**Kick-off: motorised centrifugal fan for fan filter units**

Our customer builds fan filter units for clean room ceilings and wants one compact fan, complete with motor and drive. The fan pushes room air into a chamber above the filter, so air may leave it all round. Plan for 50,000 a year.

**Duty**
- At least 600 m³/h in free air and 750 Pa at no flow.
- 230 V, 50 or 60 Hz, drawing no more than 190 W.
- Speed set by a 0 to 10 V signal, and reported back.
- 35,000 hours of continuous running without service, with the axis at any angle.
- Rotating parts must stand 20% above top speed.

**Room and fit**
- No more than 200 mm across and 125 mm long, and under 2 kg.
- The unit's bracket holds the fan by its back only, with four M4 screws on a 58 mm circle. They reach 5 mm into the fan.
- The unit's inlet ring has a 128 mm throat and reaches about 2 mm into the fan's inlet.

**Surroundings**
- Air from -20 to 50 °C; IP54; exposed metal earthed.
- No wear dust may get into the air.

**Cost and making**
- Works cost of 30 euros or less.
- We are a fan and motor works. Our tool room builds moulds and casting dies that open in one straight line, without slides.
- Final assembly is by hand, with no shims and no matching of parts.

---

**What the pressure asks of the speed**

Pressure goes with the square of tip speed. I estimate 900 Pa at no flow for a 180 mm wheel at 4,400 rpm, where the tip runs at π × 0.18 × 4,400 / 60 = 41.5 m/s. An induction motor on 50 Hz stays below 3,000 rpm. Even a wheel at the 200 mm limit would then reach only 31.4 m/s, or about 515 Pa by the same scale. The motor therefore needs its own electronic drive. It has no brushes, which removes one source of wear dust.

I rate the fan at 170 W. With about 28 W estimated lost in motor and drive, 142 W reaches the shaft, or 0.33 N m at 4,100 rpm. That is the working torque. The wheel's thrust toward the inlet is about 900 Pa over the 135 mm eye, or 13 N.

**A wheel that needs no scroll**

Forward-curved blades need a scroll, which would have to share the 200 mm and shrink the wheel. Seven backward-curved blades build pressure inside the wheel and discharge round the whole rim, as the chamber allows. The outlet is 35.4 mm high. The 135 mm eye leaves 3.5 mm on each side of the host's throat for the inlet ring's wall and a running gap.

**Putting the motor inside the wheel**

A motor behind the wheel would add its length to the stack: 62 mm of wheel, about 60 of motor, 36 of electronics room and 10 of cover and feet make 168 mm. With the rotor outside the stator, the turning cup sits inside the wheel and the fan is 112.5 mm long. The price is that the cup fills more than a quarter of the eye.

The cup is 2 mm DC01 steel, 72 mm across. It closes the magnetic circuit and holds six magnets against their own centrifugal force. The working torque asks for a shear of 0.33 / (2π × 0.0285² × 0.032) = 2.0 kPa at the stator's surface. That is modest enough for ferrite, so the cost aim rules out neodymium. The magnets are 4.65 mm thick and run 0.7 mm from a nine-tooth stack of 0.5 mm laminations.

**An impeller from straight-pull moulds**

Shroud and back plate overlap, so one mould without slides can't make both. I split the impeller and weld it ultrasonically. Blades on the back plate would put the weld on the shroud, which stands almost upright at the eye. Blades on the shroud put it on the plate's 21.5° cone, with room for the horn behind.

Each blade ends in a tongue 2.2 mm high and 64 mm long, 0.3 mm wider than its groove. Both pieces are PA6-GF30. At the back plate's 2.4 mm it weighs 3.3 g per 10 cm², against 7.9 g for 1 mm steel, which helps the mass limit.

Plastic pressed straight on the cup would creep loose. The plate is moulded round a drawn steel hub ring instead, keyed through 14 holes. The ring is 0.08 mm tight on the cup. At its loosest, 0.05 mm, about 3 MPa over 15 mm of length still holds some 37 N m at a friction of 0.1.

**Bearings without shims**

Two sealed 608 bearings stand 32 mm apart in the housing's tube, which runs through the stator, so the rotor's weight lies between them. A spring compressed from 14.5 to 9 mm at 6.4 N/mm pushes the rotor forward with 35 N, until its circlip rests on the rear bearing. This takes up all end play. Inlet thrust goes straight through the clip, and the rotor weighs under 10 N, so the spring also holds with the inlet upward.

The C45 shaft is pressed into a steel bush, which is projection-welded inside the cup and then bored true to the cup's turned seat.

**Keeping water out and letting heat out**

A closed motor would trap its heat. I mould BMC round the winding, so six openings in the cup can pass cooling air. The cup's rim runs inside a collar on the housing, and the bush's head roofs the front bearing.

Housing and cover are die-cast A380, so the housing has its tube, bosses and fins in one piece. A 2 mm O-ring in a 1.5 mm recess is squeezed 25%. Two bought glands, a rubber cap behind the rear bearing and the resin round the phase pins close the rest of the electronics room.

The power module faces the housing floor across 1.5 mm of gap filler. If all of an estimated 8 W passed there, the drop would be 8 × 0.0015 / (2 × 0.012 × 0.029) = 17 K. The heat then spreads outward through the floor to fins that the wheel's back sweeps with air. The filler goes in as paste and leaves no force on the board.

**Processes at 50,000 a year**

This volume pays for moulds, draw tools and lamination dies. Moulded walls get draft, and drawn steel gets generous radii. Cast and drawn pieces are machined only at fits, sealing faces and threads. Bearings, circlip, glands, O-ring, screws, power module and contacts are bought.

**Order of assembly**

1. Mould the insulation onto stack and phase pins, and wind the coils.
2. Press the stator on the tube, encapsulate it, and press in the bearings with retaining compound.
3. Weld and bore the bush in the cup; fit shaft, magnet cage, magnets and the welded impeller.
4. Add the spring, push the rotor in, and fit clip and cap.
5. Lay the insulating sheet, meter the filler, push the board onto its pins and screw it down.
6. Fit glands, earth, seal and cover. Balance and test.

**Check against the brief**

- 600 m³/h and 750 Pa: to be tested; estimates are 750 m³/h and 900 Pa.
- 190 W, on 230 V at 50 or 60 Hz: to be tested; rated 170 W.
- Speed signal and report: to be tested; the control lead carries both.
- 35,000 hours: to be tested; the drive's capacitors are estimated at 48,000 hours at 85 °C. The life of the bearings' grease in the hot tube is still to be calculated.
- Any axis angle: met, since 35 N of preload exceeds the rotor's weight.
- 20% overspeed: to be tested, hot, at 5,280 rpm.
- Size: met, 180 mm across and 112.5 mm long. Mass: met, 1.65 kg by calculation.
- Bracket: met; the threads are 6.2 mm deep. Inlet ring: met, with 3.5 mm a side for its wall and gap.
- -20 to 50 °C, IP54 and wear dust: to be tested.
- Earthing: missed at the turning cup, to be tested elsewhere; serrated washers bond the earth lug and the cover, but the turning cup has only its bearings as a path, which grease and retaining compound can break. Before release, the insulation must be made and proved as reinforced wherever no earthed metal stands between the rotor and live parts of winding or board, and the customer must accept this in place of an earth on the cup. The model still lacks this reinforced insulation.
- No slides, shims or matched parts: met.
- 30 euros: not costed. Ferrite magnets, moulded plastic and drawn steel serve it.

Weak spots remain:
- The weld's corner at each blade nose is the most stressed, at an estimated 14 to 21 MPa. Before release, this must be set against the weld's fatigue strength when hot.
- Where a groove crosses the hub flange, only about 0.8 mm of plastic covers the steel. Its resistance to cracking must be worked out, and the groove made shallower there, and the tongue less high to suit, if it falls short.
- When both are 80 K warmer, the tube grows 0.019 mm more than the bearing, while the lightest fit is 0.005 mm. There the compound must hold across a gap of 0.014 mm. Its data sheet must show the strength for that at this heat, or the seat must be made tighter.
- The firmware is still to be written, and the mains side is unproved. The module's lands and the capacitor, choke and converter ratings must be checked against data sheets before boards are ordered.

design.py (build123d, millimetres) builds the pieces and their assembly, and ends with product, the parts list, where each made piece names the folder of its shop programs. Its other words: bodies: what moves as one, the first standing still; joins: how the copies of a body hold; joints: a tree, each at 0 in the pose drawn; after: joints that move first; flexible: thin and springy; springs: their two ends; cables: drawn only; order: each copy with the way it comes from, and how far; show: about six seconds of the product at work; stands: false if it is held, hung or bolted down; mounted: what a wall, door or bench holds; along: threaded on before the wire is fixed; part_of: the larger machine; in_place: wound, tied or threaded where it sits; yearly: how many are made in a year; spec: the ratings, loads, sizes and flows of such a product; harnesses: wires and cables with their ends, holds and runs, cut to length; tolerances: datums, sizes and fits that matter, by piece.

FILE: design.py
"""Backward-curved centrifugal fan on an external rotor EC motor, for a fan filter unit.

Pieces are built about the fan's axis z, which points to the inlet; z = 0 is the back of the wheel's rim.
"""
from functools import cache
from math import cos, hypot, radians, sin, sqrt, tan

from build123d import *


# Impeller
WHEEL_R, EYE_R, EYE_Z, OUTLET_Z = 90, 67.5, 62, 37
PLATE_T, PLATE_EDGE, PLATE_BORE_R, DISH = 2.6, 1.6, 51, 21.5
SHROUD_T, SHROUD_EDGE, SHROUD_BEND = 2.3, 1.3, 29
BLADES, FIRST_BLADE, STAGGER = 7, 23.5, 38
PRESSURE_CENTRE, PRESSURE_R, SUCTION_CENTRE, SUCTION_R = (-8.7, 68.6), 120.1, (-8.2, 69.8), 119.1  # the blade's two faces
NOSE_X, NOSE_Z, NOSE_LEAN, NOSE_SWEEP, NOSE_R, NOSE_BLEND = 31.4, 56, 3, 34, 0.9, 5  # the leading edge
TAIL_SET, ROOT_BLEND, ROOT_H, ROOT_LIP = 0.5, 0.9, 1.4, 0.6
TONGUE_ARC, TONGUE_H, TONGUE_LEAD = (-69, -38.5), 2.2, 0.5  # shear joint for the ultrasonic weld
WELD_BITE, FLASH_ROOM, GROOVE_OVERRUN = 0.15, 0.4, 0.2  # on each flank, under the tongue, degrees past its ends
DRAFT = 0.6  # on moulded walls

# Hub ring
HUB_T, HUB_TOP, HUB_FOOT, HUB_FLAT_Z, HUB_FLAT_R, HUB_BEND = 1.5, 38, 20.5, 15.5, (46.5, 49.5), 4
HUB_R, HUB_GRIP, HUB_COVER = 59, 0.08, 1.3  # buried flange, press fit on the cup, plastic under it
KEY_HOLES, KEY_D, KEY_R = 14, 2.5, 55

# Rotor
CUP_R, CUP_T, CUP_TOP, CUP_DOME, CUP_CORNER = 36, 2, 68.5, 150, 12
VENTS, VENT_IN, VENT_OUT, VENT_W, VENT_NOSE, VENT_CORNER = 6, 14.5, 27.5, 10.5, 4.8, 1
CUP_RIM, CUP_SEAT_R, CUP_SEAT_Z, SKIM = 8, 35.8, 38.5, 0.2  # cup and hub ring are turned where they fit
MAGNETS, MAGNET_ARC, MAGNET_OVER, GLUE, AIR_GAP = 6, 54, 2, 0.15, 0.7
CAGE_R, CAGE_H, FINGER_L, FINGER_PLAY = 31, 7, 20, 0.1
BUSH_R, BUSH_Z, BUSH_HEAD_R, BUSH_HEAD_Z, BUSH_HEAD_T, BUSH_VENT = 8, 55, 15.5, 61.5, 3, 5
WELD_R, WELD_LAND, WELD_H = 8, 0.6, 0.8  # ring projection on the bush
SHAFT_D, SHAFT_Z, SHAFT_GRIP, SHAFT_PLAY = 8, (4, 64), 0.03, 0.01
BEARING_D, BEARING_W, INNER_RING_D, BEARING_Z, SEAT_D = 22, 7, 12.5, (7, 39), 21.98  # 608 bearings, 0.005 to 0.027 tight
CLIP_T, GROOVE_D, GROOVE_W = 0.8, 7.6, 0.9  # DIN 471 for an 8 shaft
SPRING_D, SPRING_WIRE, SPRING_FREE = 11.4, 1.2, 14.5  # 35 N of preload
SPRING_Z, SLEEVE_R = BEARING_Z[1] + BEARING_W, CUP_SEAT_R - SKIM + HUB_T
LEAD_IN, PIN_POINT = 0.5, 0.3

# Stator: nine teeth under six poles
TEETH, STACK_R, STACK_Z, STACK_H = 9, 28.5, 18, 32
TUBE_R, TUBE_GRIP, SHOULDER_R, SHOULDER_H = 13.5, 0.05, 15, 4
RELIEF_R, RELIEF_Z = 13.45, 34  # the stack's grip ends short of the front bearing's seat
TAB_W, TAB_H, TAB_PLAY = 2.5, 0.6, 0.05  # keys the stack, and so the phase pins, to the housing
YOKE_R, SHOE_X, TOOTH_W, MOUTH = 16.7, 25.8, 4.4, 2.5
LINER, END_PLATE, INNER_GUARD, OUTER_GUARD = 1, 1.2, 2.5, 7
GUARD_X, GUARD_T, GUARD_W = 24.5, 1.8, 15.6
COIL_GAP, RESIN_TOP, RESIN_BORE_R, LIP_H, PIP_R, PIP_D = 1.6, 58.5, 13.7, 1.5, 20, 4
PIN_D, PIN_R, PIN_Z, PIN_ANGLES, SOCKET_D, SOCKET_Z = 1, 26.1, (-9, 15), (300, 260, 220), 2.8, 10
PORT_D, RIVET_D, RIVET_H = 6, 8.5, 2  # resin runs through the floor round each pin
STACK_TOP, STACK_MID, HALF_PITCH = STACK_Z + STACK_H, STACK_Z + STACK_H / 2, 180 / TEETH

# Housing and cover
FLOOR_Z, FRONT_Z, RIM_Z, ROOM_R, WALL, RIM_R, RIM_H = 2, 5, -34, 50, 2.6, 54.5, 4
COLLAR_R, COLLAR_Z, FINS, FIN_T, FIN_H = 37.5, 12, 20, 2.2, 3
STOCK, CAST_DRAFT, ROOT_FILLET, WAIST_R = 0.4, 2, 1, 9.5
SEAL_CORD, SEAL_W, SEAL_DEPTH = 2, 2.7, 1.5  # O-ring 100 x 2
EAR_R, EAR_D, EAR_H, EAR_HOLE, COVER_T, SPIGOT_H, SPIGOT_PLAY = 58, 10, 10, 4.5, 3, 3.5, 0.15
RIBS, RIB_R = 12, (11, 51)
MOUNT_CIRCLE, MOUNT_THREAD, MOUNT_DRILL, FOOT_D, FOOT_H = 58, 6.2, 7.5, 10, 7  # 4 x M4 on PCD 58
PAD_X, PAD_W, GLAND_Y, GLAND_Z, GLAND_THREAD, GLAND_L = 55.5, 44, 11, -23, 8, 22  # M12 x 1.5 glands
POST_R, POST_D, POST_ANGLES, POST_THREAD, POST_DRILL = 42, 7.5, (40, 130, 220, 328), 7.3, 8.3
EARTH_R, EARTH_D, EARTH_Z, EARTH_THREAD, EARTH_DRILL = 43.5, 10, -8, 9.3, 10.5
WASHER_T, LUG_T = 0.8, 0.8
CORE = {3: 2.5, 4: 3.3, 12: 10.5}  # tap drills

# Electronics
BOARD_R, BOARD_T, BOARD_Z, NOTCH_R, BOARD_HOLE, PIN_HOLE = 47.5, 1.6, -2.8, 7, 3.4, 2
CONTACT_D, CONTACT_H = 4, 3.5
MODULE, MODULE_AT, THERMAL_PAD, PAD_CORNER = (12, 29, 3.3), (-24, 6), (12, 29, 1.5), 2
SHEET_T, CAP_R, CAP_T, CAP_SKIRT, CAP_GRIP = 0.5, 12.5, 1.2, 4.6, 0.4
MAINS_D, CONTROL_D, STRIP_X, TAIL_X, TAIL_Z = 5.7, 4.8, 46, 160, -80


def polar(r, angle):
    return r * cos(radians(angle)), r * sin(radians(angle))


def lean(height, angle=CAST_DRAFT):
    return height * tan(radians(angle))


PINS = [polar(PIN_R, a) for a in PIN_ANGLES]
POSTS = [polar(POST_R, a) for a in POST_ANGLES]
EARS = [polar(EAR_R, a) for a in range(45, 360, 90)]
FEET = [polar(MOUNT_CIRCLE / 2, a) for a in range(45, 360, 90)]
EARTH = (EARTH_R, 0)


def section(*corners, plane=Plane.XZ):
    """An outline through corners, as a rule (radius, height); a third number rounds that corner."""
    with BuildSketch(plane) as outline:
        Polygon(*[c[:2] for c in corners], align=None)
        for u, v, radius in (c for c in corners if len(c) == 3):
            fillet(outline.vertices().sort_by_distance((u, v, 0))[0], radius)
    return outline.sketch


def discs(places, d, z):
    with BuildSketch(Plane.XY.offset(z)) as circles:
        with Locations(*places):
            Circle(d / 2)
    return circles.sketch


def drafted(sketch, height, angle):
    """Bosses that narrow away from their sketch."""
    bosses = []
    for face in sketch.faces():
        with BuildPart() as boss:
            extrude(face, height)
            draft(boss.faces().filter_by(Plane(face), reverse=True), Plane(face), angle if height > 0 else -angle)
        bosses.append(boss.part)
    return bosses


def roots(part, z, inner, outer):
    """The edges at one height, between two radii."""
    return [e for e in part.edges().filter_by_position(Axis.Z, z - 0.01, z + 0.01) if inner < hypot((e @ 0.5).X, (e @ 0.5).Y) < outer]


def ring(bore, outside, height):
    with BuildPart() as tube:
        with BuildSketch():
            Circle(outside / 2)
            Circle(bore / 2, mode=Mode.SUBTRACT)
        extrude(amount=height)
    return tube.part


def tapped_hole(d, thread, drill):
    """The room of a blind tapped hole, from z = 0 upward."""
    core = CORE[d] / 2
    with BuildPart() as hole:
        revolve(section((0, 0), (d / 2, 0), (d / 2, thread), (core, thread), (core, drill), (0, drill + lean(core, 31))), Axis.Z)
    return hole.part


def plate_z(r):
    """Height of the dished back plate's air side."""
    return PLATE_EDGE + lean(WHEEL_R - r, DISH)


def shroud_arc(depth=0):
    """The shroud's air side from the rim to the eye, or an arc so deep in its wall."""
    with BuildLine() as side:
        RadiusArc((WHEEL_R, OUTLET_Z + depth), (EYE_R + depth, EYE_Z), SHROUD_BEND - depth)
    return side.line.edge()


def dish(height):
    """All that lies under a cone so high above the back plate's air side."""
    with BuildPart() as cone:
        revolve(section((0, -1), (WHEEL_R, -1), (WHEEL_R, PLATE_EDGE + height), (CUP_R, plate_z(CUP_R) + height),
                        (0, plate_z(CUP_R) + height), plane=Plane.YZ), Axis.Z)
    return cone.part


def on_dish(part, height):
    """The long curved edges so high above the back plate."""
    curves = [e for e in part.edges().filter_by(GeomType.BSPLINE) if e.length > 10]
    return [e for e in curves if abs(e.center().Z - plate_z(hypot(e.center().X, e.center().Y)) - height) < 0.01]


def each_blade(shape):
    return [shape.transformed(rotate=(0, 0, FIRST_BLADE + n * 360 / BLADES)) for n in range(BLADES)]


def nose_outline(inset=0):
    """The swept leading edge, seen across the blade."""
    x, z = NOSE_X + inset, NOSE_Z - inset
    return section((x, 0), (WHEEL_R, 0), (WHEEL_R, z), (x + lean(z, NOSE_LEAN), z, NOSE_SWEEP - inset))


def vane(grow=0):
    """What lies between a blade's two faces, each moved out by grow. It is drafted toward the back plate."""
    tail, slope = WHEEL_R - TAIL_SET, lean(EYE_Z / 2, DRAFT)
    with BuildPart() as wall:
        Cone(tail - slope, tail + slope, EYE_Z, arc_size=120, rotation=(0, 0, -90), align=None)
        with Locations(Pos(PRESSURE_CENTRE) * Rot(Z=STAGGER)):
            Cylinder(PRESSURE_R + grow, 3 * EYE_Z, rotation=(DRAFT, 0, 0), mode=Mode.INTERSECT)
        with Locations(Pos(SUCTION_CENTRE) * Rot(Z=STAGGER)):
            Cylinder(SUCTION_R - grow, 3 * EYE_Z, rotation=(-DRAFT, 0, 0), mode=Mode.SUBTRACT)
    return wall.part


def seam(overrun=0):
    """The stretch of a blade's root that is welded."""
    start, end = TONGUE_ARC[0] - overrun, TONGUE_ARC[1] + overrun
    with BuildPart() as sector:
        with Locations(PRESSURE_CENTRE):
            Cylinder(2 * WHEEL_R, OUTLET_Z, arc_size=end - start, rotation=(0, 0, start), align=None)
    return sector.part


@cache
def blade():
    """It has a rounded nose, runs up into the eye, and ends below in a chamfered tongue of its whole thickness."""
    with BuildPart() as foil:
        add(vane())
        extrude(nose_outline(), WHEEL_R, both=True, mode=Mode.INTERSECT)
        flanks = foil.faces().sort_by(SortBy.AREA)[-2:]
        fillet([e for e in flanks.edges() if e.center().Z > 1 and hypot(e.center().X, e.center().Y) < WHEEL_R - 2], NOSE_R)
        eye = revolve(section((EYE_R - NOSE_BLEND, NOSE_Z - 8), (WHEEL_R, NOSE_Z - 8), (WHEEL_R, EYE_Z), (EYE_R + 0.3, EYE_Z),
                              (EYE_R - 0.2, NOSE_Z, NOSE_BLEND), plane=Plane.YZ), Axis.Z, mode=Mode.PRIVATE)
        add(vane() & eye)
        with BuildSketch(Plane.YZ):
            with BuildLine():
                add(top := shroud_arc(SHROUD_EDGE / 2))
                Polyline(top @ 1, (0, EYE_Z), (0, 0), (WHEEL_R, 0), top @ 0)
            make_face()
        revolve(axis=Axis.Z, mode=Mode.INTERSECT)
        add([dish(ROOT_H - TONGUE_H), dish(ROOT_H) - seam()], mode=Mode.SUBTRACT)
        chamfer(on_dish(foil, ROOT_H - TONGUE_H), TONGUE_LEAD)
    return foil.part


def flange_z(r):
    return HUB_FLAT_Z - lean(r - HUB_FLAT_R[1], DISH)


def hub_wall(top, rim):
    """The hub ring's section: sleeve, cone, flat, and a flange that follows the back plate."""
    with BuildSketch(Plane.XZ) as wall:
        with BuildLine():
            FilletPolyline((SLEEVE_R, top), (SLEEVE_R, HUB_FOOT), *((r, HUB_FLAT_Z) for r in HUB_FLAT_R),
                           (rim, flange_z(rim)), radius=HUB_BEND)
            offset(amount=HUB_T, side=Side.RIGHT)
        make_face()
    return wall.sketch


KEYS = [Rot(Z=n * 360 / KEY_HOLES) * Pos(KEY_R, 0, flange_z(KEY_R)) * Rot(Y=DISH) for n in range(KEY_HOLES)]


@cache
def make_hub_ring(burr=0):
    """Its flange lies buried in the back plate, which is keyed through the holes."""
    with BuildPart() as hub:
        revolve(hub_wall(HUB_TOP, HUB_R + HUB_T), Axis.Z)
        Cylinder(HUB_R + burr, 2 * EYE_Z, mode=Mode.INTERSECT)
        Cylinder(CUP_SEAT_R - HUB_GRIP / 2, 2 * EYE_Z, mode=Mode.SUBTRACT)
        with Locations(*KEYS):
            Cylinder(KEY_D / 2, 3 * HUB_T, mode=Mode.SUBTRACT)
    return hub.part


@cache
def wheel_form():
    """The back plate with a grooved root for each blade, before the hub ring takes its room."""
    lip, under = sum(HUB_FLAT_R) / 2, HUB_T + HUB_COVER
    heel = WHEEL_R - (PLATE_T - PLATE_EDGE) / tan(radians(DISH))
    root = (vane(ROOT_LIP) & dish(ROOT_H)).split(Plane.YZ.offset(NOSE_X + 2 * ROOT_LIP)) - dish(-1)
    groove = (vane(-WELD_BITE) & seam(GROOVE_OVERRUN)) - dish(ROOT_H - TONGUE_H - FLASH_ROOM)
    with BuildPart() as wheel:
        revolve(section((PLATE_BORE_R, plate_z(PLATE_BORE_R)), (PLATE_BORE_R, HUB_FLAT_Z - 1), (lip, HUB_FLAT_Z - 1),
                        (lip, HUB_FLAT_Z - under), *((r, flange_z(r) - under) for r in (HUB_FLAT_R[1], HUB_R + 1)),
                        (HUB_R + 6, plate_z(HUB_R + 6) - PLATE_T), (heel, 0), (WHEEL_R, 0), (WHEEL_R, PLATE_EDGE)), Axis.Z)
        add(each_blade(root))
        fillet(on_dish(wheel, 0), ROOT_BLEND)
        add(each_blade(groove), mode=Mode.SUBTRACT)
    return wheel.part


def make_wheel():
    with BuildPart() as wheel:
        add(wheel_form())
        add(make_hub_ring(), mode=Mode.SUBTRACT)
    return wheel.part


def make_shroud():
    """The blades are moulded in one with it, so that the weld lies on the gently dished back plate."""
    with BuildPart() as shroud:
        with BuildSketch(Plane.XZ):
            with BuildLine():
                add(inner := shroud_arc())
                crown = inner @ 0.5 + (inner.arc_center - inner @ 0.5).normalized() * SHROUD_T
                outer = ThreePointArc((WHEEL_R, OUTLET_Z + SHROUD_EDGE), crown, (EYE_R + SHROUD_EDGE, EYE_Z))
                Line(inner @ 0, outer @ 0)
                Line(inner @ 1, outer @ 1)
            make_face()
        revolve(axis=Axis.Z)
        add(each_blade(blade()))
    return shroud.part


def cup_form(inset=0, rim=CUP_RIM):
    """The solid within the cup's outside, or within a skin so far inside it."""
    with BuildPart() as form:
        with BuildSketch(Plane.XZ) as half:
            with Locations((0, CUP_TOP - CUP_DOME)):
                Circle(CUP_DOME - inset)
            with Locations((0, rim)):
                Rectangle(CUP_R - inset, 2 * CUP_TOP, align=Align.MIN, mode=Mode.INTERSECT)
            fillet(half.vertices().group_by(Axis.X)[-1].sort_by(Axis.Y)[-1], CUP_CORNER - inset)
        revolve(axis=Axis.Z)
    return form.part


def vents():
    with BuildSketch() as shields:
        with PolarLocations(0, VENTS, 90):
            add(section((VENT_OUT, -VENT_W / 2, VENT_CORNER), (VENT_OUT, VENT_W / 2, VENT_CORNER),
                        (VENT_IN, VENT_NOSE, VENT_NOSE), (VENT_IN, -VENT_NOSE, VENT_NOSE), plane=Plane.XY))
    return shields.sketch


def make_rotor_cup():
    with BuildPart() as cup:
        add(cup_form())
        add(cup_form(CUP_T), mode=Mode.SUBTRACT)
        extrude(vents(), CUP_TOP, mode=Mode.SUBTRACT)
        revolve(section((CUP_SEAT_R - LEAD_IN, CUP_RIM), (CUP_R + 1, CUP_RIM), (CUP_R + 1, CUP_SEAT_Z), (CUP_SEAT_R, CUP_SEAT_Z),
                        (CUP_SEAT_R, CUP_RIM + 3 * LEAD_IN)), Axis.Z, mode=Mode.SUBTRACT)
    return cup.part


def bush_outline():
    """The bush's outside, from its shank over the head to the ring that is welded into the cup's end."""
    tip = CUP_TOP - CUP_DOME + sqrt((CUP_DOME - CUP_T) ** 2 - WELD_R ** 2)
    top, land = tip - WELD_H, WELD_LAND / 2
    return [(BUSH_R, BUSH_Z), (BUSH_R, BUSH_HEAD_Z - 1), (BUSH_R + 1, BUSH_HEAD_Z), (BUSH_HEAD_R, BUSH_HEAD_Z),
            (BUSH_HEAD_R, BUSH_HEAD_Z + BUSH_HEAD_T), (WELD_R + land + WELD_H, top), (WELD_R + land, tip), (WELD_R - land, tip),
            (WELD_R - land - WELD_H, top), (0, top)]


def make_shaft_bush():
    """The shaft is pressed home on its floor. The head roofs the front bearing's well, and slings water off."""
    bore = SHAFT_D / 2
    with BuildPart() as bush:
        revolve(section((0, SHAFT_Z[1]), (bore, SHAFT_Z[1]), (bore, BUSH_Z + LEAD_IN), (bore + LEAD_IN, BUSH_Z), *bush_outline()), Axis.Z)
        extrude(discs([(0, 0)], BUSH_VENT, 0), CUP_TOP, mode=Mode.SUBTRACT)
    return bush.part


def make_shaft():
    journal, seat, groove = (SHAFT_D - SHAFT_PLAY) / 2, (SHAFT_D + SHAFT_GRIP) / 2, GROOVE_D / 2
    (back, front), clip = SHAFT_Z, BEARING_Z[0] - CLIP_T
    with BuildPart() as shaft:
        revolve(section((0, back), (journal, back), (journal, clip), (groove, clip), (groove, clip + GROOVE_W),
                        (journal, clip + GROOVE_W), (journal, BUSH_Z - 1), (seat, BUSH_Z), (seat, front), (0, front)), Axis.Z)
        ends = shaft.edges().filter_by(GeomType.CIRCLE).sort_by(Axis.Z)
        chamfer([ends[0], ends[-1]], LEAD_IN)
    return shaft.part


def make_magnet(stock=0):
    inner, outer = STACK_R + AIR_GAP - stock, CUP_R - CUP_T - GLUE + stock
    back, front = STACK_Z - MAGNET_OVER, STACK_TOP + MAGNET_OVER
    with BuildPart() as magnet:
        revolve(section((inner, back), (outer, back), (outer, front), (inner, front)), Axis.Z, MAGNET_ARC)
    return magnet.part


def make_magnet_cage():
    """Its ring seats in the cup's corner and stops the magnets; its fingers space them while the glue cures."""
    front, outer, gap = STACK_TOP + MAGNET_OVER, CUP_R - CUP_T - GLUE, (360 / MAGNETS - MAGNET_ARC) / 2
    finger = section(*((r, side * (lean(r, gap) - FINGER_PLAY)) for r, side in
                       ((CAGE_R + 0.2, -1), (outer - 0.2, -1), (outer - 0.2, 1), (CAGE_R + 0.2, 1))), plane=Plane.XY.offset(front))
    with BuildPart() as cage:
        revolve(section((CAGE_R, front), (outer, front), (outer - lean(CAGE_H, 1), front + CAGE_H), (CAGE_R - 0.5, front + CAGE_H)), Axis.Z)
        add(cup_form(CUP_T), mode=Mode.INTERSECT)
        with PolarLocations(0, MAGNETS, -gap):
            add(drafted(finger, -FINGER_L, DRAFT))
    return cage.part


def make_preload_spring():
    return ring(SPRING_D - 2 * SPRING_WIRE, SPRING_D, BUSH_Z - SPRING_Z)


@cache
def make_stator_stack():
    with BuildPart() as stack:
        with BuildSketch(Plane.XY.offset(STACK_Z)):
            Circle(STACK_R)
            RegularPolygon(SHOE_X, TEETH, major_radius=False, mode=Mode.SUBTRACT)
            with PolarLocations(STACK_R, TEETH):
                Rectangle(2 * MOUTH, MOUTH, mode=Mode.SUBTRACT)
            Circle(YOKE_R)
            with PolarLocations((YOKE_R + SHOE_X) / 2, TEETH, HALF_PITCH):
                Rectangle(SHOE_X - YOKE_R + 1, TOOTH_W)
            Circle(TUBE_R, mode=Mode.SUBTRACT)
            with PolarLocations(TUBE_R, 1, HALF_PITCH):
                Rectangle(2 * TAB_H, TAB_W)
        extrude(amount=STACK_H)
    return stack.part


@cache
def make_slot_insulation():
    middle = Plane.XY.offset(STACK_MID)
    with BuildSketch(middle) as yoke:
        Circle(YOKE_R + LINER)
    with BuildSketch(middle) as sleeves:
        with PolarLocations((YOKE_R + SHOE_X) / 2, TEETH, HALF_PITCH):
            Rectangle(SHOE_X - YOKE_R - LINER, TOOTH_W + 2 * LINER)
    with BuildSketch(middle) as guards:  # under the shoes, rising to hold the coils' ends
        with PolarLocations(GUARD_X + GUARD_T / 2, TEETH, HALF_PITCH):
            Rectangle(GUARD_T, GUARD_W)
    with BuildPart() as insulation:
        for outline, proud in ((yoke, INNER_GUARD), (sleeves, END_PLATE), (guards, OUTER_GUARD)):
            for side in (1, -1):
                add(drafted(outline.sketch, side * (STACK_H / 2 + proud), DRAFT))
        extrude(discs([(0, 0)], 2 * SHOULDER_R + 3, 0), RESIN_TOP, mode=Mode.SUBTRACT)
        add(drafted(discs(PINS, SOCKET_D, STACK_Z), SOCKET_Z - STACK_Z, DRAFT))
        add([make_stator_stack(), *phase_pins()], mode=Mode.SUBTRACT)
    return insulation.part


@cache
def make_winding():
    """Nine tooth coils in star, the ring of their links, and a lead wrapped round each phase pin."""
    outer, inner = GUARD_X + LINER / 2, YOKE_R
    half = lean(outer, HALF_PITCH) - COIL_GAP / 2
    build = half - TOOTH_W / 2 - LINER
    with BuildSketch(Plane.YZ.offset(outer)) as turn:
        with Locations((0, STACK_MID)):
            RectangleRounded(2 * half, STACK_H + 2 * (END_PLATE + build), build)
    coil = drafted(turn.sketch, inner - outer, HALF_PITCH)
    with BuildSketch(Plane.XY.offset(STACK_MID)) as slots:  # within the guards
        RegularPolygon(GUARD_X, TEETH, major_radius=False)
    link_r, link_z = YOKE_R + 2.5, STACK_Z - 3
    with BuildPart() as winding:
        with PolarLocations(0, TEETH, HALF_PITCH):
            add(coil)
        add(Part() + [drafted(slots.sketch, side * STACK_H, -DRAFT)[0] for side in (1, -1)], mode=Mode.INTERSECT)
        revolve(section((link_r, link_z - 2), (link_r + 2, link_z - 2), (link_r + 2, link_z), (link_r, link_z)), Axis.Z)
        lead = section((PIN_R - 4, SOCKET_Z - 1.5), (PIN_R + 1, SOCKET_Z - 1.5), (PIN_R + 1, SOCKET_Z),
                       (PIN_R - 3, SOCKET_Z), (PIN_R - 3, link_z), (PIN_R - 4, link_z))
        for angle in PIN_ANGLES:
            extrude(lead.rotate(Axis.Z, angle), PIN_D, both=True)
        extrude(discs(PINS, PIN_D, 0), SOCKET_Z, mode=Mode.SUBTRACT)
        add([make_slot_insulation(), make_stator_stack()], mode=Mode.SUBTRACT)
    return winding.part


def make_phase_pin():
    with BuildPart() as pin:
        extrude(discs([(0, 0)], PIN_D, 0), PIN_Z[1] - PIN_Z[0])
        chamfer(pin.edges().filter_by(GeomType.CIRCLE), PIN_POINT)
    return pin.part


def phase_pins():
    return [Pos(*p, PIN_Z[0]) * make_phase_pin() for p in PINS]


def resin_form():
    """The outside of the encapsulation. It is riveted through the housing's floor, and a lip keeps water from the front bearing."""
    skin, core = STACK_R - 0.05, SHOULDER_R - 0.2
    with BuildPart() as form:
        revolve(section((core, FRONT_Z), (STACK_R + 2, FRONT_Z), (skin, STACK_Z - 4), (skin - lean(RESIN_TOP - STACK_Z, DRAFT), RESIN_TOP, 1),
                        (BUSH_HEAD_R + 1, RESIN_TOP), (BUSH_HEAD_R - 0.5, RESIN_TOP + LIP_H),
                        (RESIN_BORE_R + lean(RESIN_TOP - STACK_TOP), RESIN_TOP + LIP_H), (RESIN_BORE_R, STACK_TOP), (core, STACK_MID)), Axis.Z)
        add(drafted(discs([(PIP_R, 0)], PIP_D, RESIN_TOP), LIP_H, CAST_DRAFT))  # where the sprue is cut
        extrude(discs(PINS, PORT_D, FLOOR_Z), FRONT_Z - FLOOR_Z, taper=2 * CAST_DRAFT)
        add(drafted(discs(PINS, RIVET_D, FLOOR_Z), -RIVET_H, 2 * CAST_DRAFT))
    return form.part


def make_encapsulation():
    with BuildPart() as resin:
        add(resin_form())
        extrude(discs(PINS, PIN_D, PIN_Z[0]), PIN_Z[1] - PIN_Z[0], mode=Mode.SUBTRACT)
        for insert in (make_housing(), make_stator_stack(), make_slot_insulation(), make_winding()):
            add(insert, mode=Mode.SUBTRACT)
    return resin.part


@cache
def housing_casting():
    """The housing as it leaves the die, with stock on the tube, the bearing seats, the rim and the gland pad."""
    rim, top, seat = RIM_Z - STOCK, STACK_TOP + STOCK, BEARING_D / 2 - STOCK
    rear, front, step = BEARING_Z[0] + BEARING_W - STOCK, BEARING_Z[1] + STOCK, STACK_Z + STOCK
    room, outside = ROOM_R - STOCK, ROOM_R - STOCK + WALL
    with BuildPart() as casting:
        revolve(section((0, rim), (RIM_R, rim), (RIM_R - lean(RIM_H), RIM_Z + RIM_H), (outside, RIM_Z + RIM_H + 2),
                        (outside - lean(FRONT_Z - rim, 1), FRONT_Z, 2),
                        (COLLAR_R + WALL, FRONT_Z, 1), (COLLAR_R + WALL - 0.4, COLLAR_Z), (COLLAR_R + 0.4, COLLAR_Z), (COLLAR_R, FRONT_Z, 1),
                        (SHOULDER_R + STOCK + lean(step - FRONT_Z, 1.5), FRONT_Z, 1.5), (SHOULDER_R + STOCK, step),
                        (TUBE_R + STOCK + lean(top - step, 0.8), step), (TUBE_R + STOCK, top), (0, top)), Axis.Z)
        with BuildSketch(Plane.XY.offset(rim)):  # ears for the cover's screws
            with PolarLocations(EAR_R - EAR_D / 2, len(EARS), 45):
                SlotCenterToCenter(EAR_D, EAR_D)
        extrude(amount=EAR_H + STOCK, taper=CAST_DRAFT)
        with BuildSketch(Plane.XY.offset(rim)):  # pad for the glands
            RectangleRounded(PAD_X + 2 * STOCK, PAD_W, 2, align=(Align.MIN, Align.CENTER))
        extrude(amount=GLAND_Z + GLAND_Y - rim, taper=1)
        with BuildSketch(Plane.XY.offset(FRONT_Z - 1)):  # cooling fins, swept by the wheel's back
            with PolarLocations((COLLAR_R + 1 + ROOM_R) / 2, FINS, POST_ANGLES[0]):
                Rectangle(ROOM_R - COLLAR_R - 2, FIN_T)
        extrude(amount=FIN_H + 1, taper=2 * CAST_DRAFT)
        extrude(discs(POSTS, POST_D, FRONT_Z - 1), FIN_H + 1, taper=2 * CAST_DRAFT)
        revolve(section((0, rim), (room, rim), (room - lean(FLOOR_Z - rim, 1.6), FLOOR_Z), (seat, FLOOR_Z),
                        (seat - lean(rear - FLOOR_Z), rear), (WAIST_R - lean(front - rear, 1.5), rear), (WAIST_R, front),
                        (seat - lean(top - front), front), (seat, top), (0, top)), Axis.Z, mode=Mode.SUBTRACT)
        extrude(discs(POSTS, POST_D, FLOOR_Z), BOARD_Z - FLOOR_Z, taper=2 * CAST_DRAFT)
        with BuildSketch(Plane.XY.offset(FLOOR_Z)):  # earth boss, run into the wall
            with Locations((EARTH_R + 1, 0)):
                RectangleRounded(EARTH_D + 2, EARTH_D, 2)
        extrude(amount=EARTH_Z - FLOOR_Z, taper=CAST_DRAFT)
        fillet(roots(casting, FLOOR_Z, SHOULDER_R, ROOM_R), ROOT_FILLET)
        with BuildSketch(Plane.XY.offset(STACK_Z - LEAD_IN)):  # the keyway narrows to the stack's tab
            with PolarLocations(TUBE_R - TAB_H - 0.1, 1, HALF_PITCH):
                Rectangle(3 * TAB_H, TAB_W + 2 * TAB_PLAY, align=(Align.MIN, Align.CENTER))
        extrude(amount=STACK_H + 1, taper=-0.8, mode=Mode.SUBTRACT)
        extrude(discs(PINS, PORT_D, FLOOR_Z), FRONT_Z - FLOOR_Z, taper=2 * CAST_DRAFT, mode=Mode.SUBTRACT)
    return casting.part


@cache
def make_housing():
    tube, seat, c = TUBE_R + TUBE_GRIP / 2, SEAT_D / 2, LEAD_IN
    with BuildPart() as housing:
        add(housing_casting())
        # Seat and shoulder for the stack, and the front bearing's seat
        revolve(section((0, BEARING_Z[1]), (seat, BEARING_Z[1]), (seat, STACK_TOP - c), (seat + c, STACK_TOP), (RELIEF_R - c, STACK_TOP),
                        (RELIEF_R, STACK_TOP - c), (RELIEF_R, RELIEF_Z + c), (tube, RELIEF_Z),
                        (tube, STACK_Z), (SHOULDER_R, STACK_Z), (SHOULDER_R, STACK_Z - SHOULDER_H),
                        (SHOULDER_R + 2, STACK_Z - SHOULDER_H - 2), (SHOULDER_R + 2, RESIN_TOP), (0, RESIN_TOP)), Axis.Z, mode=Mode.SUBTRACT)
        # The rear bearing's seat
        revolve(section((0, FLOOR_Z), (seat + c, FLOOR_Z), (seat, FLOOR_Z + c), (seat, BEARING_Z[0] + BEARING_W),
                        (0, BEARING_Z[0] + BEARING_W)), Axis.Z, mode=Mode.SUBTRACT)
        # Rim, seal recess and register for the cover
        revolve(section((0, RIM_Z - 1), (EAR_R + EAR_D, RIM_Z - 1), (EAR_R + EAR_D, RIM_Z), (ROOM_R + SEAL_W, RIM_Z),
                        (ROOM_R + SEAL_W, RIM_Z + SEAL_DEPTH), (ROOM_R, RIM_Z + SEAL_DEPTH), (ROOM_R, RIM_Z + RIM_H),
                        (ROOM_R - 1, RIM_Z + RIM_H + 1), (0, RIM_Z + RIM_H + 1)), Axis.Z, mode=Mode.SUBTRACT)
        split(bisect_by=Plane.YZ.offset(PAD_X), keep=Keep.BOTTOM)
        with BuildSketch(Plane.YZ.offset(PAD_X)):
            with Locations((-GLAND_Y, GLAND_Z), (GLAND_Y, GLAND_Z)):
                Circle(12 / 2)
        extrude(amount=-12, mode=Mode.SUBTRACT)
        extrude(discs(EARS, 4, RIM_Z), EAR_H, mode=Mode.SUBTRACT)
        with Locations(*[(*p, BOARD_Z) for p in POSTS]):
            add(tapped_hole(3, POST_THREAD, POST_DRILL), mode=Mode.SUBTRACT)
        with Locations((*EARTH, EARTH_Z)):
            add(tapped_hole(4, EARTH_THREAD, EARTH_DRILL), mode=Mode.SUBTRACT)
    return housing.part


BACK_Z = RIM_Z - COVER_T
FOOT_Z = BACK_Z - FOOT_H


def cover_casting():
    spigot = ROOM_R - SPIGOT_PLAY
    with BuildSketch(Plane.XY.offset(RIM_Z)) as outline:
        Circle(RIM_R)
        with PolarLocations(EAR_R - EAR_D / 2, len(EARS), 45):
            SlotCenterToCenter(EAR_D, EAR_D)
        RectangleRounded(PAD_X, PAD_W, 2, align=(Align.MIN, Align.CENTER))
    with BuildSketch(Plane.XY.offset(BACK_Z)) as ribs:  # four of them run through the feet toward the screws
        with PolarLocations(sum(RIB_R) / 2, RIBS, 45):
            Rectangle(RIB_R[1] - RIB_R[0], FIN_T)
    with BuildPart() as casting:
        add(drafted(outline.sketch, -COVER_T, CAST_DRAFT))
        revolve(section((0, RIM_Z), (0, BACK_Z), (RIM_R - 1, BACK_Z), (RIM_R - 1, RIM_Z), (spigot, RIM_Z, 0.5),
                        (spigot - lean(SPIGOT_H, 3), RIM_Z + SPIGOT_H, 0.8), (spigot - WALL + lean(SPIGOT_H, 5), RIM_Z + SPIGOT_H, 0.8),
                        (spigot - WALL, RIM_Z, 1)), Axis.Z)
        add(drafted(ribs.sketch, -FIN_H, 2 * CAST_DRAFT))
        add(drafted(discs(FEET, FOOT_D, BACK_Z), -FOOT_H, CAST_DRAFT))
        fillet(roots(casting, BACK_Z, 0, RIB_R[1] + 1), ROOT_FILLET)
        add(drafted(discs(EARS, EAR_HOLE + 2 * lean(COVER_T), RIM_Z), -COVER_T, CAST_DRAFT), mode=Mode.SUBTRACT)
    return casting.part


def make_cover():
    with BuildPart() as cover:
        add(cover_casting())
        with Locations(*[(*p, FOOT_Z) for p in FEET]):
            add(tapped_hole(4, MOUNT_THREAD, MOUNT_DRILL), mode=Mode.SUBTRACT)
    return cover.part


def make_dust_cap():
    """A soft plug behind the rear bearing: a thumb presses it in, and it peels out by its flange."""
    plug, end = (SEAT_D + CAP_GRIP) / 2, FLOOR_Z + CAP_SKIRT
    with BuildPart() as cap:
        revolve(section((0, FLOOR_Z - CAP_T), (CAP_R, FLOOR_Z - CAP_T), (CAP_R, FLOOR_Z), (plug, FLOOR_Z), (plug, end - 2),
                        (plug - CAP_GRIP, end), (plug - CAP_T, end), (plug - CAP_T - 0.1, FLOOR_Z, 0.5), (0, FLOOR_Z)), Axis.Z)
    return cap.part


def make_insulating_sheet():
    with BuildPart() as sheet:
        with BuildSketch():
            Circle(BOARD_R)
            with Locations(EARTH):
                Circle(NOTCH_R, mode=Mode.SUBTRACT)
            with Locations(*[Rot(Z=a) * Pos(BOARD_R, 0) for a in POST_ANGLES]):
                SlotCenterToCenter(2 * (BOARD_R - POST_R), POST_D + 2 * ROOT_FILLET + 0.5, mode=Mode.SUBTRACT)
            with Locations(*PINS):
                Circle(RIVET_D / 2 + 0.25, mode=Mode.SUBTRACT)
            Circle(CAP_R + 0.5, mode=Mode.SUBTRACT)
            with Locations(MODULE_AT):
                RectangleRounded(THERMAL_PAD[0] + 0.5, THERMAL_PAD[1] + 0.5, PAD_CORNER, mode=Mode.SUBTRACT)
        extrude(amount=SHEET_T)
    return sheet.part


def make_thermal_pad():
    """Dispensed as a paste and cured in place, so it takes the gap as it is and leaves no force on the board."""
    with BuildPart() as pad:
        with BuildSketch():
            RectangleRounded(*THERMAL_PAD[:2], PAD_CORNER)
        extrude(amount=THERMAL_PAD[2])
    return pad.part


def make_control_board():
    """Its parts face the cover, so its own y runs against the fan's."""
    with BuildPart() as board:
        with BuildSketch():
            Circle(BOARD_R)
            for places, d in (([EARTH], 2 * NOTCH_R), (POSTS, BOARD_HOLE), (PINS, PIN_HOLE)):
                with Locations(*[(x, -y) for x, y in places]):
                    Circle(d / 2, mode=Mode.SUBTRACT)
        extrude(amount=BOARD_T)
    return board.part


# Bought parts

def make_power_module():
    with BuildPart() as module:
        Box(*MODULE, align=(Align.CENTER, Align.CENTER, Align.MIN))
    return module.part


def make_phase_socket():
    with BuildPart() as contact:
        revolve(section((PIN_HOLE / 2, 0), (CONTACT_D / 2, 0), (CONTACT_D / 2, CONTACT_H), (PIN_D / 2, CONTACT_H), (PIN_D / 2, 2)), Axis.Z)
    return contact.part


def make_outer_ring():
    bore, seal, outside = INNER_RING_D / 2 + 0.05, 9.5, BEARING_D / 2
    with BuildPart() as outer:
        revolve(section((bore, 0.3), (seal, 0.3), (seal, 0), (outside, 0, 0.3), (outside, BEARING_W, 0.3), (seal, BEARING_W),
                        (seal, BEARING_W - 0.3), (bore, BEARING_W - 0.3)), Axis.Z)
    return outer.part


def make_circlip():
    with BuildPart() as clip:
        with BuildSketch():
            with Locations((-0.3, 0)):
                Circle(5)
            with Locations((5, 0)):
                RectangleRounded(4, 6, 1)
            Circle(GROOVE_D / 2, mode=Mode.SUBTRACT)
            Rectangle(8, 0.8, align=(Align.MIN, Align.CENTER), mode=Mode.SUBTRACT)
            with Locations((5.5, -1.7), (5.5, 1.7)):
                Circle(0.6, mode=Mode.SUBTRACT)
        extrude(amount=CLIP_T)
    return clip.part


def make_screw(d, length):
    head, high = {3: (2.8, 2.4), 4: (4, 3.1)}[d]
    with BuildPart() as screw:
        revolve(section((0, -length), (d / 2, -length), (d / 2, 0), (head, 0), (head, high, high / 2), (0, high)), Axis.Z)
        with BuildSketch(Plane.XY.offset(high)):
            Rectangle(d, d / 5)
            Rectangle(d / 5, d)
        extrude(amount=-high / 2, mode=Mode.SUBTRACT)
    return screw.part


def make_gland(cable):
    with BuildPart() as gland:
        revolve(section((0, -GLAND_THREAD), (6, -GLAND_THREAD), (6, 5.5), (8.4, 5.5), (8.4, 16), (6, GLAND_L), (0, GLAND_L)), Axis.Z)
        with BuildSketch():
            RegularPolygon(7.5, 6, major_radius=False)
        extrude(amount=3.5)
        Hole(cable / 2)
    return gland.part


def make_seal():
    with BuildPart() as seal:
        Torus(ROOM_R + SEAL_CORD / 2, SEAL_CORD / 2)
    return seal.part


# The fan's axis lies level, with the inlet toward -y
FAN = Location((0, 0, WHEEL_R), (90, 0, 0))
OVER = Rot(180, 0, 0)
FRONT, BACK, SIDE, INWARD = [0, -1, 0], [0, 1, 0], [1, 0, 0], [-1, 0, 0]


def at(x, y, z):
    return [x, -z, y + WHEEL_R]


def copies(name, count):
    return [f"{name}-{n + 1}" for n in range(count)]

if __name__ == "__main__":
    magnet, socket, outer_ring, inner_ring = make_magnet(), make_phase_socket(), make_outer_ring(), ring(SHAFT_D, INNER_RING_D, BEARING_W)
    board_screw, cover_screw, washer = make_screw(3, 8), make_screw(4, 12), ring(4.3, 8, WASHER_T)
    assembly = Compound(children=[
        FAN * make_housing(),  # Housing-1
        FAN * make_stator_stack(),  # Stator stack-1
        FAN * make_slot_insulation(),  # Slot insulation-1
        FAN * make_winding(),  # Winding-1
        *[FAN * pin for pin in phase_pins()],  # Phase pin
        FAN * make_encapsulation(),  # Encapsulation-1
        *[FAN * Pos(Z=z) * outer_ring for z in BEARING_Z],  # Bearing outer ring
        *[FAN * Pos(Z=z) * inner_ring for z in BEARING_Z],  # Bearing inner ring
        FAN * make_rotor_cup(),  # Rotor cup-1
        FAN * make_shaft_bush(),  # Shaft bush-1
        FAN * make_shaft(),  # Shaft-1
        FAN * make_magnet_cage(),  # Magnet cage-1
        *[FAN * Rot(Z=n * 360 / MAGNETS) * magnet for n in range(MAGNETS)],  # Magnet
        FAN * make_hub_ring(),  # Hub ring-1
        FAN * make_wheel(),  # Wheel-1
        FAN * make_shroud(),  # Shroud-1
        FAN * Pos(Z=SPRING_Z) * make_preload_spring(),  # Preload spring-1
        FAN * Pos(Z=BEARING_Z[0] - CLIP_T) * make_circlip(),  # Circlip-1
        FAN * make_dust_cap(),  # Dust cap-1
        FAN * Pos(Z=FLOOR_Z - SHEET_T) * make_insulating_sheet(),  # Insulating sheet-1
        FAN * Pos(*MODULE_AT, FLOOR_Z - THERMAL_PAD[2]) * make_thermal_pad(),  # Thermal pad-1
        FAN * Pos(Z=BOARD_Z) * OVER * make_control_board(),  # Control board-1
        FAN * Pos(*MODULE_AT, BOARD_Z) * make_power_module(),  # Power module-1
        *[FAN * Pos(*p, BOARD_Z - BOARD_T) * OVER * socket for p in PINS],  # Phase socket
        *[FAN * Pos(*p, BOARD_Z - BOARD_T) * OVER * board_screw for p in POSTS],  # Board screw, thread lock
        *[FAN * Pos(*EARTH, EARTH_Z - z) * OVER * washer for z in (0, WASHER_T + LUG_T)],  # Earth washer
        FAN * Pos(*EARTH, EARTH_Z - 2 * WASHER_T - LUG_T) * OVER * make_screw(4, 10),  # Earth screw-1
        FAN * Pos(PAD_X, GLAND_Y, GLAND_Z) * Rot(Y=90) * make_gland(MAINS_D),  # Mains gland-1
        FAN * Pos(PAD_X, -GLAND_Y, GLAND_Z) * Rot(Y=90) * make_gland(CONTROL_D),  # Control gland-1
        FAN * Pos(Z=RIM_Z + SEAL_DEPTH / 2) * make_seal(),  # Cover seal-1
        FAN * make_cover(),  # Cover-1
        *[FAN * Pos(*p, BACK_Z) * OVER * washer for p in EARS],  # Cover washer
        *[FAN * Pos(*p, BACK_Z - WASHER_T) * OVER * cover_screw for p in EARS],  # Cover screw
    ])

BLUE = "#2f5296 plastic"
LOCK_WASHER = {"bought": "serrated lock washer DIN 6798 A4.3", "material": "spring steel", "finish": "zinc steel"}
PHASE_PINS, SOCKETS, POLES = copies("Phase pin", len(PINS)), copies("Phase socket", len(PINS)), copies("Magnet", MAGNETS)
SIGNALS = [(1, "TACH", "white"), (2, "SET", "yellow"), (3, "COM", "blue"), (4, "+10V", "red")]  # SET takes 0 to 10 V, or PWM

product = {
    "name": "EC centrifugal fan, 180 mm",
    "yearly": 50000,
    "part_of": "fan filter unit",
    "stands": False,
    "mounted": ["Cover-1"],
    "pieces": {
        "Wheel": {"folder": "wheel", "material": "PA6-GF30", "finish": BLUE},
        "Shroud": {"folder": "shroud", "material": "PA6-GF30", "finish": BLUE},
        "Hub ring": {"folder": "hub_ring", "material": "steel DC01", "finish": "dark grey steel"},
        "Rotor cup": {"folder": "rotor_cup", "material": "steel DC01", "finish": "#1c4890 paint"},
        "Shaft bush": {"folder": "shaft_bush", "material": "cold-heading steel C10C", "finish": "#1c4890 paint"},
        "Shaft": {"folder": "shaft", "material": "steel C45", "finish": "steel"},
        "Magnet": {"folder": "magnet", "material": "ceramic ferrite magnet", "finish": "dark grey ceramic"},
        "Magnet cage": {"folder": "magnet_cage", "material": "PA6-GF30", "finish": "black plastic"},
        "Preload spring": {"folder": "preload_spring", "material": "spring steel", "finish": "dark grey steel"},
        "Stator stack": {"folder": "stator_stack", "material": "electrical steel M400-50A", "finish": "steel"},
        "Slot insulation": {"folder": "slot_insulation", "material": "PA6-GF30 V0", "finish": "white plastic"},
        "Winding": {"folder": "winding", "material": "copper winding", "finish": "copper"},
        "Phase pin": {"folder": "phase_pin", "material": "brass C260", "finish": "tin"},
        "Encapsulation": {"folder": "encapsulation", "material": "BMC", "finish": "black plastic"},
        "Housing": {"folder": "housing", "material": "aluminium A380", "finish": "aluminium"},
        "Cover": {"folder": "cover", "material": "aluminium A380", "finish": "aluminium"},
        "Dust cap": {"folder": "dust_cap", "material": "rubber NBR", "finish": "black rubber"},
        "Insulating sheet": {"folder": "insulating_sheet", "material": "polyester film", "finish": "white plastic"},
        "Thermal pad": {"folder": "thermal_pad", "material": "silicone", "finish": "grey rubber"},  # two-part gap filler of 2 W/mK
        "Control board": {"folder": "control_board", "material": "FR4", "finish": "green plastic"},
        "Power module": {"bought": "three-phase bridge module FSB50550AS, 500 V 2 A", "finish": "black plastic", "grams": 3},
        "Phase socket": {"bought": "bottom-entry contact clip for a 1 mm pin, 3 A, floats 0.5", "material": "phosphor bronze", "finish": "tin",
                         "grams": 0.1},
        "Bearing outer ring": {"bought": "BEARING 608"},  # sealed, with C4 play; seals and balls go with this ring
        "Bearing inner ring": {"bought": "BEARING 608"},
        "Circlip": {"bought": "circlip DIN 471 8 x 0.8", "material": "spring steel", "finish": "blackened steel", "flexible": True},
        "Cover seal": {"bought": "ORING 100x2"},
        "Mains gland": {"bought": "GLAND M12"},
        "Control gland": {"bought": "GLAND M12"},
        "Board screw, thread lock": {"bought": "ISO7045 M3x8"},
        "Cover screw": {"bought": "ISO7045 M4x12"},
        "Earth screw": {"bought": "ISO7045 M4x10"},
        "Earth washer": LOCK_WASHER,  # one on each side of the lug
        "Cover washer": LOCK_WASHER,  # locks the screw, and bonds the cover to the earthed housing
    },
    "bodies": {
        "stator": ["Housing-1"],
        "rotor": ["Rotor cup-1", "Shaft bush-1", "Shaft-1", "Magnet cage-1", *POLES, "Hub ring-1", "Wheel-1", "Shroud-1",
                  "Preload spring-1", "Circlip-1", *copies("Bearing inner ring", 2)],
    },
    "joins": [
        ["Wheel-1", "Hub ring-1", "overmould"],
        ["Shroud-1", "Wheel-1", "weld"],  # ultrasonic, with the horn on the back of the plate
        ["Hub ring-1", "Rotor cup-1", "press"],
        ["Shaft bush-1", "Rotor cup-1", "weld"],  # ring projection weld; the bush is bored afterwards
        ["Shaft-1", "Shaft bush-1", "press"],
        ["Circlip-1", "Shaft-1", "snap"],  # spread with pliers while the rotor is pushed in
        *[[glued, "Rotor cup-1", "glue"] for glued in ("Magnet cage-1", *POLES)],
        *[["Slot insulation-1", insert, "overmould"] for insert in ("Stator stack-1", *PHASE_PINS)],
        *[[pin, "Winding-1", "solder"] for pin in PHASE_PINS],
        *[[socket, pin, "clamp"] for socket, pin in zip(SOCKETS, PHASE_PINS)],
        ["Stator stack-1", "Housing-1", "press"],
        *[["Encapsulation-1", insert, "overmould"] for insert in ("Housing-1", "Stator stack-1", "Slot insulation-1", "Winding-1", *PHASE_PINS)],
        *[[outer, "Housing-1", "press"] for outer in copies("Bearing outer ring", 2)],  # wetted with retaining compound, for the hot tube
        ["Dust cap-1", "Housing-1", "press"],
        ["Insulating sheet-1", "Housing-1", "glue"],  # self-adhesive
        ["Thermal pad-1", "Housing-1", "glue"],  # it sticks as it cures
        *[[part, "Control board-1", "solder"] for part in ("Power module-1", *SOCKETS)],
    ],
    "joints": [{"name": "fan", "type": "hinge", "on": "stator", "moves": "rotor", "at": at(0, 0, STACK_MID), "axis": BACK}],
    "springs": [{"copy": "Preload spring-1", "from": ["rotor", at(0, 0, SPRING_Z)], "to": ["rotor", at(0, 0, BUSH_Z)]}],
    "harnesses": [  # both leads are 500 long; their first 120 are drawn
        {"name": "Mains", "after": "Earth screw-1",  # the earth lug goes in with the screw, between its washers
         "ends": {"supply": {"by": "open", "at": at(TAIL_X, GLAND_Y, TAIL_Z), "out": [-1, -1, 0]},
                  "jacket": {"by": "strip", "at": at(STRIP_X, GLAND_Y, GLAND_Z), "along": INWARD},
                  "board": {"board": "Control board-1", "ref": "J1", "fitted_in_place": True},
                  "earth": {"on": "Earth screw-1", "by": "ring M4", "at": at(*EARTH, EARTH_Z - WASHER_T), "out": INWARD, "row": BACK,
                            "fitted_in_place": True}},
         "holds": {"gland": {"by": "Mains gland-1", "at": at(PAD_X + GLAND_L / 2, GLAND_Y, GLAND_Z), "along": INWARD}},
         "runs": [["supply", 120, "gland", 20.5, "jacket"], ["jacket", 38, "board"], ["jacket", 50, "earth"]],
         "cables": [{"kind": "3x0.75 cable", "d": MAINS_D, "from": "supply", "to": "jacket",
                     "cores": [["L", "1", "1", "brown", 1.75], ["N", "2", "2", "blue", 1.75], ["PE", "3", "3", "green-yellow", 0]]}],
         "wires": [["L", "jacket.1", "board.1", "0.75 mm2 brown", 1.75], ["N", "jacket.2", "board.3", "0.75 mm2 blue", 1.75],
                   ["PE", "jacket.3", "earth.1", "0.75 mm2 green-yellow"]]},
        {"name": "Control", "after": "Earth screw-1",
         "ends": {"host": {"by": "open", "at": at(TAIL_X, -GLAND_Y, TAIL_Z), "out": [-1, -1, 0]},
                  "jacket": {"by": "strip", "at": at(STRIP_X, -GLAND_Y, GLAND_Z), "along": INWARD},
                  "board": {"board": "Control board-1", "ref": "J2", "fitted_in_place": True}},
         "holds": {"gland": {"by": "Control gland-1", "at": at(PAD_X + GLAND_L / 2, -GLAND_Y, GLAND_Z), "along": INWARD}},
         "runs": [["host", 120, "gland", 20.5, "jacket"], ["jacket", 16, "board"]],
         "cables": [{"kind": "4x0.25 cable", "d": CONTROL_D, "from": "host", "to": "jacket",
                     "cores": [[net, str(n), str(n), colour, 0.01] for n, net, colour in SIGNALS]}],
         "wires": [[net, f"jacket.{n}", f"board.{n}", f"0.25 mm2 {colour}", 0.01] for n, net, colour in SIGNALS]},
    ],
    "order": [
        {"group": "wound stator", "steps": [
            {"put": ["Stator stack-1"]},
            {"put": ["Slot insulation-1"], "from": FRONT, "travel": 45},  # moulded in place
            {"put": PHASE_PINS, "from": BACK, "travel": 10},  # they stand in that mould beside the stack
            {"put": ["Winding-1"], "in_place": "wound"}]},
        {"group": "impeller", "steps": [
            {"put": ["Hub ring-1"]},
            {"put": ["Wheel-1"], "from": FRONT, "travel": 40},  # moulded in place
            {"put": ["Shroud-1"], "from": FRONT, "travel": 30}]},
        {"group": "rotor", "steps": [
            {"put": ["Rotor cup-1"]},
            {"put": ["Shaft bush-1"], "from": BACK, "travel": 65},
            {"put": ["Shaft-1"], "from": BACK, "travel": 65},
            {"put": ["Magnet cage-1"], "from": BACK, "travel": 60},
            {"put": POLES, "from": BACK, "travel": 50},
            {"put": ["@impeller"], "from": BACK, "travel": 65},
            {"put": ["Preload spring-1"], "from": BACK, "travel": 55}]},
        {"group": "drive", "steps": [
            {"put": ["Control board-1"]},
            {"put": SOCKETS, "from": BACK, "travel": 30},
            {"put": ["Power module-1"], "from": FRONT, "travel": 10}]},
        {"put": ["Housing-1"]},
        {"put": ["@wound stator"], "from": FRONT, "travel": 60},
        {"put": ["Encapsulation-1"], "from": FRONT, "travel": 60},  # moulded in place
        {"put": ["Bearing outer ring-1", "Bearing inner ring-1"], "from": BACK, "travel": 50},
        {"put": ["Bearing outer ring-2", "Bearing inner ring-2"], "from": FRONT, "travel": 25},
        {"put": ["@rotor"], "from": FRONT, "travel": 65},
        {"put": ["Circlip-1"], "from": BACK, "travel": 45},
        {"put": ["Dust cap-1"], "from": BACK, "travel": 45},
        {"put": ["Insulating sheet-1"], "from": BACK, "travel": 40},
        {"put": ["Thermal pad-1"], "in_place": "poured"},
        {"put": ["@drive"], "from": BACK, "travel": 40},
        {"put": copies("Board screw, thread lock", len(POSTS)), "from": BACK, "travel": 40},
        {"put": ["Mains gland-1", "Control gland-1"], "from": SIDE, "travel": 15},
        {"put": copies("Earth washer", 2), "from": BACK, "travel": 35},
        {"put": ["Earth screw-1"], "from": BACK, "travel": 40},
        {"put": ["Cover seal-1"], "from": BACK, "travel": 10},
        {"put": ["Cover-1"], "from": BACK, "travel": 15},
        {"put": copies("Cover washer", len(EARS)), "from": BACK, "travel": 10},
        {"put": copies("Cover screw", len(EARS)), "from": BACK, "travel": 20},
    ],
    "show": [{"move": {"fan": 180}, "seconds": 2}, {"move": {"fan": 1440}, "seconds": 4, "steady": True}],
    # 200 to 240 V AC; 4400 rpm is the top speed, and at the full 0.33 N m the 170 W limit holds it near 4100
    "spec": {"volts": 230, "watts": 170, "rpm": 4400, "ip": 54, "range_c": [-25, 60], "celsius": [-25, 60], "ambient": 60,
             "size": [2 * WHEEL_R, CUP_TOP - FOOT_Z, 2 * WHEEL_R], "grams": 1650, "mates": [["Cover-1", f"PCD {MOUNT_CIRCLE}"]],
             "loads": [{"joint": "fan", "newton_metres": 0.33}]},
    "tolerances": {
        "Housing": {"general": "ISO 2768-mK", "datums": [[RIM_R - 1, 0, RIM_Z], [0, ROOM_R, RIM_Z + 3]],
                    "features": [*({"at": [0, 0, z + BEARING_W / 2], "size": "JS6", "ra": 0.8} for z in BEARING_Z),
                                 {"at": [TUBE_R + TUBE_GRIP / 2, 0, (STACK_Z + RELIEF_Z) / 2], "size": "js7"},
                                 *({"at": [*p, BOARD_Z + 2], "position": 0.2} for p in POSTS)]},
        "Rotor cup": {"features": [{"at": [CUP_SEAT_R, 0, HUB_TOP - 5], "size": "js7"},
                                   {"at": [CUP_R - CUP_T, 0, STACK_MID], "size": [-0.15, 0.15]}]},
        "Hub ring": {"features": [{"at": [CUP_SEAT_R - HUB_GRIP / 2, 0, HUB_TOP - 5], "size": "JS7"}]},
        # The shaft is 0.012 to 0.033 tight in the bush, which holds 2 kN at least
        "Shaft bush": {"features": [{"at": [SHAFT_D / 2, 0, BUSH_HEAD_Z], "size": "H7", "ra": 0.8}]},
        "Shaft": {"general": "ISO 2768-fH", "features": [{"at": [d / 2, 0, z], "size": "js5", "ra": 0.4} for d, z in (
            (SHAFT_D - SHAFT_PLAY, STACK_MID), (SHAFT_D + SHAFT_GRIP, BUSH_HEAD_Z))]}},
}
